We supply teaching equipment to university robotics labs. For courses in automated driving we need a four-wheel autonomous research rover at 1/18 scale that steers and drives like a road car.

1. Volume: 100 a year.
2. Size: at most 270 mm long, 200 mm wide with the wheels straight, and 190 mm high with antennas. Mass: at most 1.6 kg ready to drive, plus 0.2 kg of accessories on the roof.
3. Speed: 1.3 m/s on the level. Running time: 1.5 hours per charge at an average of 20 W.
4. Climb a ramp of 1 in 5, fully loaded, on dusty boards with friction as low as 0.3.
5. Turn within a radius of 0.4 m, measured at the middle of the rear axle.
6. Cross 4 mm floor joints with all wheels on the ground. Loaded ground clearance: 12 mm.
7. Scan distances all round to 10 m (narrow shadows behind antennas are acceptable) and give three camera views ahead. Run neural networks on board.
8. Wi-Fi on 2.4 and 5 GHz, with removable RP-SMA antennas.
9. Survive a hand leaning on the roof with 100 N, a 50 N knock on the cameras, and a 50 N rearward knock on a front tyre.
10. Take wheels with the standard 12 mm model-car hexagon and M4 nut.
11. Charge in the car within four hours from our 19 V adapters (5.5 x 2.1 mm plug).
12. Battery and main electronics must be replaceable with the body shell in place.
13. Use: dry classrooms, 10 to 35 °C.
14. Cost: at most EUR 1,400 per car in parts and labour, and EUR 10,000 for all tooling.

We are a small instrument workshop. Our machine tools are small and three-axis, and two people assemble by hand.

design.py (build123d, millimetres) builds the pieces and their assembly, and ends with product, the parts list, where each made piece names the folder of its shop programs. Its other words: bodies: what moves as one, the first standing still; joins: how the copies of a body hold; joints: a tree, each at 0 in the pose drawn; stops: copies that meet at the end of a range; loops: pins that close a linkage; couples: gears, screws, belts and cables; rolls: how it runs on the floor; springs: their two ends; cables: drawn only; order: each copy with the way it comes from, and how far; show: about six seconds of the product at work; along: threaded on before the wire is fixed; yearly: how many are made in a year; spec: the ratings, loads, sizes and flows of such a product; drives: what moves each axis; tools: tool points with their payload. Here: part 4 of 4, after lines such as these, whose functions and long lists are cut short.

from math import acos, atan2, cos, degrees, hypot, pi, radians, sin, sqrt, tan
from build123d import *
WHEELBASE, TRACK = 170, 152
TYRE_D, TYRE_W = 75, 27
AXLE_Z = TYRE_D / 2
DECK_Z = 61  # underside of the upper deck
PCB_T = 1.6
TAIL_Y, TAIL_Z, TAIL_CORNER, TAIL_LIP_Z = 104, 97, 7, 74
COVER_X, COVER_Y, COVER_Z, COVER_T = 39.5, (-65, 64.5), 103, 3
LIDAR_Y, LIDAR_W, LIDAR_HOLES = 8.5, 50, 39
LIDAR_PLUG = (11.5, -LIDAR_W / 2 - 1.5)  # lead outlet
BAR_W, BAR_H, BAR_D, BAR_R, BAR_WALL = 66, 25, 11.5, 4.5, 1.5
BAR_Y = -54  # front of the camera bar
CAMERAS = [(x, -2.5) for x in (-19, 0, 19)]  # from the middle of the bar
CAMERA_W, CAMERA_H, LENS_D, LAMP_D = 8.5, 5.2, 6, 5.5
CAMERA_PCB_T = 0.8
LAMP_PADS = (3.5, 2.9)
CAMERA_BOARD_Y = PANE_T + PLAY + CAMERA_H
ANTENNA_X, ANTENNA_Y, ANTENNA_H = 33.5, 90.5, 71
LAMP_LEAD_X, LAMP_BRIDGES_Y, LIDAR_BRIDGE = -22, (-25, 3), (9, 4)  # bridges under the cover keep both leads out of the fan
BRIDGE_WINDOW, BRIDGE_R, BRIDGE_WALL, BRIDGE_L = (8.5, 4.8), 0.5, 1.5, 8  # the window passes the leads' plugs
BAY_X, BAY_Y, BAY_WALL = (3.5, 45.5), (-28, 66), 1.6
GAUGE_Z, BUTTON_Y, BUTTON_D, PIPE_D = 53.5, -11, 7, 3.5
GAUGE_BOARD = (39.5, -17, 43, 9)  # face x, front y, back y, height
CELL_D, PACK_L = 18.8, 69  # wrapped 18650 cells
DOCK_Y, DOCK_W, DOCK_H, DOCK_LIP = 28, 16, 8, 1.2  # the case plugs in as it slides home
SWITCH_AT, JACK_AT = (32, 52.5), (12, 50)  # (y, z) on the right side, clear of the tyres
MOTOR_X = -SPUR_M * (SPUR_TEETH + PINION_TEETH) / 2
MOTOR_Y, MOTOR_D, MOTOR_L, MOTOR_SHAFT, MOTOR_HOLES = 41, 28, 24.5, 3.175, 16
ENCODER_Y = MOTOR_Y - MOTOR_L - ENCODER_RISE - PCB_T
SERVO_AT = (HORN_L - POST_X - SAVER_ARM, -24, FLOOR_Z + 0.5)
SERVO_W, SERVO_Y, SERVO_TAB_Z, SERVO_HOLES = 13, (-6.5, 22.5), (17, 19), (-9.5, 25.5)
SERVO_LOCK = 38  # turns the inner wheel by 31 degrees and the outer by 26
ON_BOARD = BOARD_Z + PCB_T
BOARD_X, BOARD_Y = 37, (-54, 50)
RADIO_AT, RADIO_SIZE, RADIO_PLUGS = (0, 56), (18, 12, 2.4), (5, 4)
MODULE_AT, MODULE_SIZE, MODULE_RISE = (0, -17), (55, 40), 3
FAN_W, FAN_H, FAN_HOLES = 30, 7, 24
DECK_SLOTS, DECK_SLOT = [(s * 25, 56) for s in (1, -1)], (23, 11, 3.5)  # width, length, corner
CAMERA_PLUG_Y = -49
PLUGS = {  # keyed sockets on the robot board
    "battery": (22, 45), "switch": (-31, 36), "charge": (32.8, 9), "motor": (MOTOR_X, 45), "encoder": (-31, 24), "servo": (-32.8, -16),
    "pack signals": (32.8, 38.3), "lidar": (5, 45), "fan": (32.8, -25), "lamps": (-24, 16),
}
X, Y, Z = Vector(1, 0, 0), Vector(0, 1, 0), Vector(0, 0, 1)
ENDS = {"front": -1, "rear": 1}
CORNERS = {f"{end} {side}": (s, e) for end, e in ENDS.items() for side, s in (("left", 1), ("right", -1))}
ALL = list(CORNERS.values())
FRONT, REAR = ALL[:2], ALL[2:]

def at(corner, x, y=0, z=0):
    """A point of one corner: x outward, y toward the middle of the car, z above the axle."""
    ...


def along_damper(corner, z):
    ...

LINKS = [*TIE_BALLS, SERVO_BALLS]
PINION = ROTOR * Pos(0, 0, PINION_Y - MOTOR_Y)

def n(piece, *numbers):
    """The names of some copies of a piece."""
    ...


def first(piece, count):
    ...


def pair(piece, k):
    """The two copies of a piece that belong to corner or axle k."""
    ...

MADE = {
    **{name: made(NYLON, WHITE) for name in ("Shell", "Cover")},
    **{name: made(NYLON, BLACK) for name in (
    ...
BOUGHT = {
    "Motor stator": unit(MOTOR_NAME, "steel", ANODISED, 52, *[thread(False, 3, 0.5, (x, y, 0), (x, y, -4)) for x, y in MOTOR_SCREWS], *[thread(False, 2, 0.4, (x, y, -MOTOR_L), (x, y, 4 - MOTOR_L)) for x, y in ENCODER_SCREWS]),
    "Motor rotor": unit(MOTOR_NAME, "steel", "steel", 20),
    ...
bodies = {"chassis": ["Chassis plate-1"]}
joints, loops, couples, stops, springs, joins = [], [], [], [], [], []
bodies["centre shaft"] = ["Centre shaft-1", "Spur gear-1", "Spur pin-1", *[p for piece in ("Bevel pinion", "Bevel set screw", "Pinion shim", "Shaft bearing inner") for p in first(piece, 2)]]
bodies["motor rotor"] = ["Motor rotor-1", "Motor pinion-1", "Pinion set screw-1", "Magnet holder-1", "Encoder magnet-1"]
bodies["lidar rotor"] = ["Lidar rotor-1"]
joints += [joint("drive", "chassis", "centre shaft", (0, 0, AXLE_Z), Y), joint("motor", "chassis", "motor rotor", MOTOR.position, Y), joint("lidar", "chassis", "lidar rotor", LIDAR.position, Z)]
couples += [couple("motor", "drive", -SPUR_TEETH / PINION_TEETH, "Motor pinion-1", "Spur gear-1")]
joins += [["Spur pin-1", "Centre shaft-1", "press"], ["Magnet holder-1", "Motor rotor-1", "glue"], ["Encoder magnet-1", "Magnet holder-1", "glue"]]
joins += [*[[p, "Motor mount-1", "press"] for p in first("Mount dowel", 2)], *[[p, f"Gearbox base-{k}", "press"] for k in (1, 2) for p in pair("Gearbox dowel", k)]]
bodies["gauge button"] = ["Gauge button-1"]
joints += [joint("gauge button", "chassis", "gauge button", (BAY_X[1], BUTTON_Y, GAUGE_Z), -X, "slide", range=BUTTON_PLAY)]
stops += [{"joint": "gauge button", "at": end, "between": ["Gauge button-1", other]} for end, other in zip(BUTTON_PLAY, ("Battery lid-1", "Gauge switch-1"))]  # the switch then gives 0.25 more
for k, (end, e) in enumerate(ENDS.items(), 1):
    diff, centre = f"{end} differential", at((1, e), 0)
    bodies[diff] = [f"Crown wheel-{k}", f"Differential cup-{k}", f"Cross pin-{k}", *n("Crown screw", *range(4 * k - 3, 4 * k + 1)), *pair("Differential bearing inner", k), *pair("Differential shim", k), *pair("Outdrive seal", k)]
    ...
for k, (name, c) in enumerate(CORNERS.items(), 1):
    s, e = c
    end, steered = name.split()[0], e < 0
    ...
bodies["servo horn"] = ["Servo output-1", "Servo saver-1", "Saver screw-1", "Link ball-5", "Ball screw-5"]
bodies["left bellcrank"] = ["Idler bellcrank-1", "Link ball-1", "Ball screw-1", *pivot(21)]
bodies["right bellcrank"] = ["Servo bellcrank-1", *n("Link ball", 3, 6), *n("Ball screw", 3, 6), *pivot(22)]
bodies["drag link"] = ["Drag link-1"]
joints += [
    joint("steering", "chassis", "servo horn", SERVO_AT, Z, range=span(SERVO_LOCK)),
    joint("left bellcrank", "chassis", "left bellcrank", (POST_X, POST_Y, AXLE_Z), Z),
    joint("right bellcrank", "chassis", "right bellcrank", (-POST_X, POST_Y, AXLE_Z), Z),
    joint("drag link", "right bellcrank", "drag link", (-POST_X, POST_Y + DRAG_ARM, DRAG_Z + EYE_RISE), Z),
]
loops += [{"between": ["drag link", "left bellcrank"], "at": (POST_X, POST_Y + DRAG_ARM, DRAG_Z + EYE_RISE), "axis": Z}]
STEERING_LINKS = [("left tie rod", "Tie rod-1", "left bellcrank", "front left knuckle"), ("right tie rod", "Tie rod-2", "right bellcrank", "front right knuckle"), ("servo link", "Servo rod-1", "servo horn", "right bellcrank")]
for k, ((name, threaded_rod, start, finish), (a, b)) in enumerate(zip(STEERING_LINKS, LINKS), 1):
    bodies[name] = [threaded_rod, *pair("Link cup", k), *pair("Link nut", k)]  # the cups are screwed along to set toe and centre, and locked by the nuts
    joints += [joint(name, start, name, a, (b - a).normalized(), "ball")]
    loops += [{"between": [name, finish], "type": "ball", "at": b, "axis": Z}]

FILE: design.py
joins += [
    *[[p, "Upper deck-1", "press"] for p in first("Standoff", 4)],  # self-clinching
    # the knurled inserts are melted in
    *[[p, "Shell-1", "press"] for p in first("Shell insert", 4)], *[[p, "Camera housing-1", "press"] for p in first("Camera board insert", 2)],
    *[[f"Tower insert-{k}", "Front tower-1" if k < 3 else "Rear tower-1", "press"] for k in range(1, 5)],
    *[[p, "Battery lid-1", "glue"] for p in first("Light pipe", 4)], *[[p, "Camera board-1", "glue"] for p in first("Camera", 3)],
    *[[p, "Upper deck-1", "glue"] for p in (*first("Slot trim", 2), "Notch trim-1")], ["Battery pad-1", "Battery case-1", "glue"],  # self-adhesive
    *[[p, "Computer-1", "glue"] for p in ("Processor pad-1", *first("Memory pad", 2))],  # self-adhesive
    ["Camera face-1", "Camera housing-1", "glue"], ["Camera window-1", "Camera face-1", "glue"], ["Gauge board-1", "Battery lid-1", "glue"],  # tape, and a dab of silicone: both peel off for repair
    ["Main switch-1", "Side cover-1", "snap"], ["Gauge switch-1", "Gauge board-1", "solder"], *[[p, "Robot board-1", "solder"] for p in ("Radio-1", *first("Computer socket", 3))],
]


def put(copies, way=None, travel=30, **more):
    copies = [copies] if isinstance(copies, str) else list(copies)
    return {"put": copies, **({"from": way, "travel": travel} if way is not None else {}), **more}


def group(name, *steps):
    return {"group": name, "steps": list(steps)}


def rings(bearing, k):
    return [f"{bearing} bearing inner-{k}", f"{bearing} bearing outer-{k}"]


def differential_steps(k, e):
    cup_side, crown_side_k, way = (2 * k - 1, 2 * k, X) if e < 0 else (2 * k, 2 * k - 1, -X)

    def half(body, j, out):
        return [put(body), put(f"Outdrive seal-{j}", -out, 18), put(f"Outdrive-{j}", out, 15), put(f"Side gear-{j}", -out, 15), put(f"Outdrive ring-{j}", -out, 12)]

    return [
        group(f"crown {k}", *half(f"Crown wheel-{k}", crown_side_k, -way)),
        group(f"differential {k}", *half(f"Differential cup-{k}", cup_side, way), put(pair("Spider gear", k), -way, 15), put(f"Cross pin-{k}", Z, 22), put(f"@crown {k}", -way, 10), put(n("Crown screw", *range(4 * k - 3, 4 * k + 1)), -way, 20),
              *[step for j, out in ((cup_side, way), (crown_side_k, -way)) for step in (put(f"Differential shim-{j}", out, 16), put(rings("Differential", j), out, 16))]),
    ]


def corner_steps(k, c):
    out, inward, down = X * c[0], Y * -c[1], (along_damper(c, 1).position - along_damper(c, 0).position)
    hub_steps = [put(f"Knuckle-{k}" if c in FRONT else f"Rear upright-{k - 2}"), put(rings("Hub", 2 * k - 1), -out, 20), put(f"Stub axle-{k}", -out, 40), put(f"Hub spacer-{k}", out, 22), put(rings("Hub", 2 * k), out, 20), put(f"Wheel pin-{k}", Z, 15)]
    if c in FRONT:
        kingpins = ((15 + 2 * k, 1), (16 + 2 * k, -1))
        hub_steps = [group(f"carrier {k}", put(f"Hub carrier-{k}"), *[put(f"Pivot bush-{j}", Z * -s, 6) for j, s in kingpins]), *hub_steps, put(f"@carrier {k}", -out, 15), *[put(f"Pivot screw-{j}", Z * s, 15) for j, s in kingpins]]
    return [
        group(f"half shaft {k}", put(f"Half shaft-{k}"), put(pair("Drive pin", k), Z, 10)),
        group(f"hub {k}", *hub_steps),
        group(f"rod {k}", put(f"Damper rod-{k}"), put(f"Damper piston-{k}", -down, 6)),
        group(f"cap {k}", put(f"Damper cap-{k}"), put(f"Cap seal-{k}", down, 6)),
        group(f"damper {k}", put(f"Damper body-{k}"), put(f"Rod seal-{k}", down, 8), put(f"Damper guide-{k}", down, 6), put(f"@rod {k}", -down, 50), put(f"@cap {k}", -down, 8),
              put(f"Damper collar-{k}", down, 35), put(f"Damper spring-{k}", down, 32), put(f"Damper end-{k}", down, 12), put(pair("Pivot bush", 4 + k), inward, 8)),
        group(f"upper link {k}", put(f"Upper link-{k}"), put(pair("Pivot bush", k), -inward, 8)),
        put(f"@half shaft {k}", out, 15), put(f"@hub {k}", out, 20), put(f"Outer pin-{k}", inward, 24), put(f"Pin clip-{k}", -Z, 8),
        put(f"@upper link {k}", inward, 10), put(pair("Pivot screw", k), inward, 12),
        put(f"@damper {k}", -inward, 20), put(pair("Pivot screw", 4 + k), -inward, 12),
    ]


def link_steps(k, threaded_rod, a, b):
    way = (b - a).normalized()
    return [group(f"link {k}", put(threaded_rod), *[put(copies, way * s, 10) for j, s in ((2 * k - 1, -1), (2 * k, 1)) for copies in (f"Link nut-{j}", [f"Link cup-{j}", f"Link ball-{j}"])]), put(f"@link {k}", Z, 5), put(pair("Ball screw", k), Z, 12)]


def wheel_steps(k, c):
    out = X * c[0]
    return [
        group(f"tyre {k}", put(f"Tyre-{k}"), put(f"Tyre foam-{k}", out, 30)), group(f"wheel {k}", put(f"Rim-{k}"), put(f"@tyre {k}", -out, 30)),
        put(f"Wheel hex-{k}", out, 20), put(f"@wheel {k}", out, 30), put(f"Wheel nut-{k}", out, 15),
    ]


order = [
    *[step for k, e in enumerate(ENDS.values(), 1) for step in differential_steps(k, e)],
    *[group(f"base {k}", put(f"Gearbox base-{k}"), put(pair("Gearbox dowel", k), Z, 24)) for k in (1, 2)],
    # one end at a time: one hand holds the shaft and one the differential, they are meshed and laid in the base, and the box is closed
    group("drive line", put("Centre shaft-1"), put("Spur gear-1", Y, 30), put("Spur pin-1", Z, 12), *[step for k, e in enumerate(ENDS.values(), 1) for step in (
        put(rings("Shaft", k), Y * e, 15), put(f"Pinion shim-{k}", Y * e, 12), put(f"Bevel pinion-{k}", Y * e, 12), put(f"Bevel set screw-{k}", Z, 6),
        put(f"@differential {k}", Y * e, 15), put(f"@base {k}", -Z, 20), put(f"Gearbox cap-{k}", Z), put(n("Gearbox screw", *range(3 * k - 2, 3 * k + 1)), Z))]),
    # the pinions slide on their flats until both boxes stand on their dowels; their set screws are then tightened through the caps
    put("Chassis plate-1"), put("@drive line", Z), put(first("Plate screw", 6), -Z, 10),
    *[step for k, (end, e) in enumerate(ENDS.items(), 1) for step in (
        group(f"{end} tower", put(f"{end.title()} tower-1"), put(pair("Tower insert", k), Z, 8)), put(f"@{end} tower", Y * e), put(pair("Tower screw", k), Y * e, 15),
        put(f"Wishbone-{2 * k - 1}", X), put(f"Wishbone-{2 * k}", -X), put(pair("Inner pin", k), Y * e, 36), put(f"Bumper-{k}", Y * e, 12), put(pair("Bumper screw", k), -Z, 10))],
    *[step for k, c in enumerate(ALL, 1) for step in corner_steps(k, c)],
    group("servo", put("Servo mount-1"), put(["Servo case-1", "Servo output-1"], Z), put(first("Servo screw", 2), Z, 12), put("Servo saver-1", Z, 10), put("Saver screw-1", Z, 10)),
    put("@servo", Z, 40), put(n("Plate screw", 7, 8), -Z, 10),
    put(first("Steering post", 2), Z), put(n("Mount screw", 1, 2), -Z, 10), put(["Idler bellcrank-1", "Servo bellcrank-1"], Z, 40),
    group("drag link", put("Drag link-1"), put(n("Pivot bush", 21, 22), -Z, 8)), put("@drag link", Z), put(n("Pivot screw", 21, 22), Z, 12),
    *[step for k, (link_names, ends) in enumerate(zip(STEERING_LINKS, LINKS), 1) for step in link_steps(k, link_names[1], *ends)],
    group("magnet", put("Magnet holder-1"), put("Encoder magnet-1", -Y, 6)),
    group("motor", put("Motor mount-1"), put(first("Mount dowel", 2), -Z, 8), put(["Motor stator-1", "Motor rotor-1"], -Y, 20), put(first("Motor screw", 2), Y, 12),
          put("@magnet", -Y, 6), put(first("Encoder pillar", 2), -Y, 8), put("Encoder board-1", -Y, 10), put(first("Encoder screw", 2), -Y, 10)),
    put("@motor", Z, 40), put(n("Mount screw", 3, 4), -Z, 10), put("Motor pinion-1", Y, 10), put("Pinion set screw-1", Plane(PINION).x_dir, 6),
    group("deck", put("Upper deck-1"), put("Battery plug-1", -Z, 10), put(first("Plug screw", 2), Z, 10), put(first("Standoff", 4), -Z, 10), put(first("Slot trim", 2), Z, 6), put("Notch trim-1", Z, 6)),
    put("@deck", Z, 40), put([*first("Deck screw", 4), *first("Post screw", 2)], Z, 12),
    group("shell", put("Shell-1"), put(first("Shell insert", 4), Z, 15), put(first("Antenna socket", 2), -Z, 18), put(first("Antenna nut", 2), Z, 10)),
    put("@shell", Z, 45), put("Shell clamp-1", Z, 10), put([*first("Nose screw", 2), *first("Tail screw", 2)], Z, 20),
    # gear cover, side cover and battery slide in from the sides, past a bare rear hub, and the robot board drops through the cover's opening: each is changed with the shell on
    put("Gear cover-1", -X, 70), put(n("Plate screw", 9, 10), -Z, 10),
    group("side", put("Side cover-1"), put(["Main switch-1", "Charge socket-1"], -X, 16), put("Socket nut-1", X, 14)),
    put("@side", -X), put(n("Plate screw", 14, 15), -Z, 10),
    group("gauge", put("Gauge board-1"), put("Gauge switch-1", X, 5)),
    group("lid", put("Battery lid-1"), put(first("Light pipe", 4), X, 6), put("Gauge button-1", -X, 6), put("@gauge", -Z, 12), put("Battery socket-1", -Z, 12)),
    group("battery", put("Battery case-1"), put("Battery pad-1", Z, 25), put("Battery pack-1", Z, 40), put("@lid", Z, 20), put(first("Lid screw", 2), Z, 20)),
    put("@battery", X, 45), put(n("Plate screw", 11, 12, 13), -Z, 10),
    group("computer", put("Robot board-1"), put(["Radio-1", *first("Computer socket", 3)], Z, 6), put(first("Computer spacer", 4), Z, 6), put("Computer-1", Z, 10),
          put(["Processor pad-1", *first("Memory pad", 2)], Z, 6), put("Heat sink-1", Z, 10), put(first("Computer screw", 4), -Z, 12), put("Fan-1", Z, 10), put(first("Fan screw", 4), Z, 15)),
    put("@computer", Z, 35), put(first("Board screw", 4), Z, 10),
    group("camera board", put("Camera board-1"), put(first("Camera", 3), -Y, 8)),
    group("camera bar", put("Camera housing-1"), put(first("Camera board insert", 2), -Y, 12), put("@camera board", -Y, 12), put(first("Camera board screw", 2), -Y, 12), put("Camera face-1", -Y, 6), put("Camera window-1", -Y, 6)),
    group("cover", put("Cover-1"), put("@camera bar", Z, 10), put(first("Camera bar screw", 2), -Z, 10), put(["Lidar base-1", "Lidar window-1", "Lidar rotor-1"], Z, 10), put(first("Lidar screw", 4), -Z, 10),
          put(first("Accessory screw", 2), Z, 10)),
    put("@cover", Z), put(first("Cover screw", 4), Z, 10), put(first("Antenna", 2), Z, 10),
    *[step for k, c in enumerate(ALL, 1) for step in wheel_steps(k, c)],
]


def lead(d, colour, *corners, least=3):
    """A cable on the chassis along straight runs, bent at 3.3 diameters round each corner."""
    points = [Vector(c) for c in corners]
    ways = [(b - a).normalized() for a, b in zip(points, points[1:])]
    through = [(points[0], ways[0])]
    for corner, before, after in zip(points[1:], ways, ways[1:]):
        setback = max(3.3 * d, least) * tan(radians(before.get_angle(after)) / 2)
        through += [(corner - before * setback, before), (corner + after * setback, after)]
    return {"d": d, "finish": f"{colour} rubber", "through": [["chassis", p, way] for p, way in (*through, (points[-1], ways[-1]))]}


def cores(d, colours, step, *corners):
    """A flat lead: one wire for each colour, side by side, a step apart."""
    return [lead(d, colour, *[Vector(c) + Vector(step) * (k - (len(colours) - 1) / 2) for c in corners]) for k, colour in enumerate(colours)]


def into(plug, height, dx=0, dy=0):
    """The last two corners of a lead: over its socket at that height, and down into it."""
    x, y = PLUGS[plug]
    return (x + dx, y + dy, height), (x + dx, y + dy, ON_BOARD + 0.3)


def bump(end, angle):
    return {f"{end} {side} wishbone": angle for side in ("left", "right")}


UNDER_DECK, PACK_BACK = DECK_Z - 3.5, BAY_Y[0] + BAY_WALL + PACK_L
SLOT_Y, SIDE_GAP, SWITCH_X, JACK_X = DECK_SLOTS[0][1], -BOARD_X - 2, 11 - BAY_X[1], 12 - BAY_X[1]
DOCK_FRONT, DOCK_BACK, DOCK_RISER = DOCK_Y - DOCK_W / 2, DOCK_Y + DOCK_W / 2, 19
RIBBON_Y, BAR_Z = BAR_Y + CAMERA_BOARD_Y - 1, COVER_Z + BAR_H / 2
RIBBON_FOLDS = [(RIBBON_Y, 95), *[(y, 95 - 4 * k - dz) for k, y in enumerate((-39.5, -57, -39.5, -59, -39.5)) for dz in (0, 4)], (-62, 75), (-62, ON_BOARD + 0.4), (CAMERA_PLUG_Y, ON_BOARD + 0.4)]  # (y, z)
LIDAR_LEAD, LAMP_LEAD_Y = (LIDAR_PLUG[0], LIDAR_Y + LIDAR_PLUG[1]), BAR_Y + CAMERA_BOARD_Y + CAMERA_PCB_T + 0.5
UNDER_COVER, FOLD_Y = 96.8, (16, 56)  # height of lidar and lamp leads, and the ends of their folds
COAX_X, COAX_Y, COAX_Z = RADIO_PLUGS[0], RADIO_AT[1] + RADIO_PLUGS[1], ON_BOARD + RADIO_SIZE[2] + 0.4

# Supply rails
#   pack   10.8 V, 1.9 A, 4.3 A peak   protected pack -> battery socket and plug, 7 A -> J1 -> 5 A fuse -> main switch at J2, by 20 AWG; the switch is the hard stop
#   charge 19 V, 1 A      barrel socket -> J3 -> 2 A fuse -> diode -> LT3652 -> fused side of the pack, so it charges with the switch off:
#                         1.2 A to 12.6 V, ended by its timer, between 0 and 40 C by the pack's thermistor at J7; under 15 V it stays off
#   5 V    3 A, TPS5430   computer, fan, lidar, radio, camera lamps
#   6 V    3 A, TPS5430   steering servo, 1 A stalled
#   3.3 V  1 A, AMS1117   microcontroller, inertial sensor, encoder, cameras
# Drives and sensors
#   motor    DRV8313 bridge on the pack rail, 2.5 A peak, three shunts -> J4, three phase wires; it brakes electrically
#   encoder  AS5047D on its own board -> J5, SPI to the STM32G431
#   servo    pulses from the STM32G431 -> J6;  lamps, switched by it -> J10
#   gauge    lives on the pack, in the battery case; it lights by its button, or by the wake line at J7 while the car is on
#   lidar    serial to the computer -> J8;  fan -> J9;  radio, USB, soldered at J11, and two coaxial leads to the antennas
#   cameras  three CSI ribbons with I2C, enable and spare line -> J12 to J14; each is 11.5 wide and drawn as a cord of its thickness
#   service  USB-C at J18 and the recovery button load or rescue the computer with the car closed
# Ribbons, lidar lead and lamp lead lie folded: the cover lifts by 100 mm, the two leads come off behind the heat sink, and it is laid over the nose. Plugs on leads are not drawn
cables = [
    *[lead(d, colour, (x, 0, z - 6), (x, DOCK_FRONT - 9, z), (x, DOCK_FRONT + 0.3, z)) for d, colour, x, z in ((1.8, "red", 9.6, 52), (1.8, "black", 9.6, 49.9), (0.9, "white", 10.8, 53.9))],
    *[lead(1.8, colour, (x, DOCK_BACK - 0.3, UNDER_DECK), (x, y, UNDER_DECK), (DOCK_RISER, y, UNDER_DECK), (DOCK_RISER, y, top), *into("battery", top, dx)) for colour, x, y, top, dx in (("red", -3, 57.4, 89, -2), ("black", -5.2, 59.6, 92, 2))],
    *[lead(0.9, colour, (x, DOCK_BACK - 0.3, UNDER_DECK), (x, y, UNDER_DECK), (DOCK_RISER, y, UNDER_DECK), (DOCK_RISER, y, 66), (28, y, 72), (28, y, 84), *into("pack signals", 84, 0, dy)) for colour, x, y, dy in (("white", -1.2, 55.5, 0.6), ("green", 0, 54.3, -0.6))],
    lead(1.8, "red", (SWITCH_X, SWITCH_AT[0] + 2.75, SWITCH_AT[1]), (SWITCH_X, 40, SWITCH_AT[1]), (-26.5, 48, 55.7), (-19, SLOT_Y + 3, 55.7), (-19, SLOT_Y + 3, 92.5), (-19, PLUGS["switch"][1] + 2, 92.5), *into("switch", 92.5, 0, 2)),
    lead(1.8, "red", (SWITCH_X + 2, SWITCH_AT[0] - 2.5, SWITCH_AT[1]), (-24.5, SWITCH_AT[0] - 2.5, 55.7), (-24.5, 46.5, 55.7), (-17, SLOT_Y + 3, 55.7), (-17, SLOT_Y + 3, 92.5), (-17, PLUGS["switch"][1] - 2, 92.5), *into("switch", 92.5, 0, -2)),
    *[lead(1.2, colour, (JACK_X, JACK_AT[0] + dy, JACK_AT[1] + 3), (JACK_X, JACK_AT[0] + dy, 84), *into("charge", 84, 0, dy)) for colour, dy in (("red", 1.25), ("black", -1.25))],
    *[lead(1.3, colour, (MOTOR_X + dx, 21, AXLE_Z + MOTOR_D / 2 - 0.1), (MOTOR_X + dx, 21, UNDER_DECK), (MOTOR_X + dx, SLOT_Y - 2, UNDER_DECK), (MOTOR_X + dx, SLOT_Y - 2, 84), *into("motor", 84, dx)) for colour, dx in (("yellow", -2.5), ("blue", 0), ("orange", 2.5))],
    *cores(0.6, ("red", "black", "white", "green", "blue", "yellow"), (0.42, 0.42, 0), (MOTOR_X, ENCODER_Y + PCB_T + 1.4, AXLE_Z + 10), (MOTOR_X, ENCODER_Y + PCB_T + 1.4, UNDER_DECK + 1), (SIDE_GAP, 22.5, UNDER_DECK + 1), (SIDE_GAP, 20, 84), *into("encoder", 84)),
    *cores(0.9, ("orange", "red", "brown"), (0, 1, 0), (SERVO_AT[0] - SERVO_W / 2, -6, 27), (SIDE_GAP, -6, 27), (SIDE_GAP, -6, 84), *into("servo", 84)),
    *cores(0.6, ("red", "black", "green"), (0, 0, -0.7), (GAUGE_BOARD[0] - PCB_T - 1.5, 32, GAUGE_Z), (35, 36, GAUGE_Z), (35, PACK_BACK + 1, GAUGE_Z), (9, PACK_BACK + 1, GAUGE_Z), (9, DOCK_BACK - 0.3, GAUGE_Z)),
    *cores(0.7, ("red", "black", "white", "green"), (0.7, 0, 0), (*LIDAR_LEAD, COVER_Z), (*LIDAR_LEAD, UNDER_COVER), (4, FOLD_Y[1], UNDER_COVER), (4, FOLD_Y[1], 90), (4, FOLD_Y[0], 90), (4, FOLD_Y[0], 83.5), *into("lidar", 83.5)),
    *cores(0.8, ("red", "black"), (0, -1.25, 0), (MODULE_AT[0] + FAN_W / 2, PLUGS["fan"][1], 88), *into("fan", 88)),
    *[lead(0.8, colour, (LAMP_PADS[0] + 1.8 * s, LAMP_LEAD_Y, BAR_Z + LAMP_PADS[1]), (LAMP_PADS[0] + 1.8 * s, LAMP_LEAD_Y, UNDER_COVER),
           (LAMP_LEAD_X + 0.6 * s, LAMP_BRIDGES_Y[0] - BRIDGE_L + 0.6 * s, UNDER_COVER), (LAMP_LEAD_X + 0.6 * s, LAMP_BRIDGES_Y[1] + BRIDGE_L - 0.6 * s, UNDER_COVER), (s - 4, FOLD_Y[0] - 0.6 * s, UNDER_COVER),
           (s - 4, FOLD_Y[1], UNDER_COVER), (s - 4, FOLD_Y[1], 89 + 0.6 * s), (s - 4, PLUGS["lamps"][1] + 0.6 * s, 89 + 0.6 * s), *into("lamps", 89 + 0.6 * s, 0, 0.6 * s)) for colour, s in (("red", -1), ("black", 1))],
    *[lead(1.1, "black", (s * COAX_X, COAX_Y, COAX_Z), (s * COAX_X, COAX_Y + 7, COAX_Z), (s * ANTENNA_X, 76, 80), (s * ANTENNA_X, ANTENNA_Y, 80), (s * ANTENNA_X, ANTENNA_Y, TAIL_Z - 9)) for s in (1, -1)],
    *[lead(0.3, "orange", (x, RIBBON_Y, BAR_Z + z - CAMERA_W / 2), *[(x, *fold) for fold in RIBBON_FOLDS], least=1.8) for x, z in CAMERAS],
]

product = {
    "name": "1/18 autonomous teaching car",
    "yearly": 100,
    "pieces": {**{name: {"folder": name.lower().replace(" ", "_"), **piece} for name, piece in MADE.items()}, **BOUGHT},
    "bodies": bodies,
    "joins": joins,
    "joints": joints,
    "loops": loops,
    "couples": couples,
    "stops": stops,
    "springs": springs,
    "drives": [
        {"joint": "drive", "by": ["Motor stator-1", "Motor rotor-1"], "rated": 0.11, "peak": 0.19, "speed": 6000},
        {"joint": "steering", "by": ["Servo case-1", "Servo output-1"], "rated": 0.12, "peak": 0.35, "speed": 430},
        {"joint": "lidar", "by": ["Lidar base-1", "Lidar rotor-1"], "rated": 0.002, "peak": 0.004, "speed": 3600},
    ],
    "tools": [{"on": "Cover-1", "at": (0, -28, COVER_Z), "payload_kg": 0.2}],
    "rolls": {"along": -Y, "wheels": [[f"{name} wheel", f"Tyre-{k}"] for k, name in enumerate(CORNERS, 1)], "driven_by": "rear left wheel"},
    "cables": cables,
    "order": order,
    "show": [
        {"move": {**bump("front", 10), "lidar": 180}, "seconds": 0.4},
        {"move": {**bump("front", 0), **bump("rear", 10), "lidar": 360}, "seconds": 0.5},
        {"move": {**bump("rear", 0), "lidar": 540}, "seconds": 0.4},
        {"move": {"drive": 1938, "lidar": 1080}, "seconds": 1.6},
        {"move": {"steering": SERVO_LOCK, "lidar": 1260}, "seconds": 0.5},
        {"move": {"steering": -SERVO_LOCK, "lidar": 1620}, "seconds": 0.9},
        {"move": {"steering": 0, "lidar": 1800}, "seconds": 0.5},
        {"move": {"drive": 0, "lidar": 2340}, "seconds": 1.6},
    ],
    "spec": {
        "grams": 1450, "volts": 10.8, "watts": 20, "run_hours": 1.5,
        "loads": [  # a hand that leans on the roof, a knock on the camera bar and on a front wheel, and the motor's peak
            {"on": "Cover-1", "newtons": 100, "way": -Z, "at": (0, -28, COVER_Z)},
            {"on": "Camera housing-1", "newtons": 50, "way": Y, "at": (0, BAR_Y, COVER_Z + BAR_H - 1)},
            {"on": "Tyre-1", "newtons": 50, "way": Y, "at": at(FRONT[0], TRACK / 2, -TYRE_D / 2)},
            {"joint": "drive", "newton_metres": 0.19},
        ],
    },
}
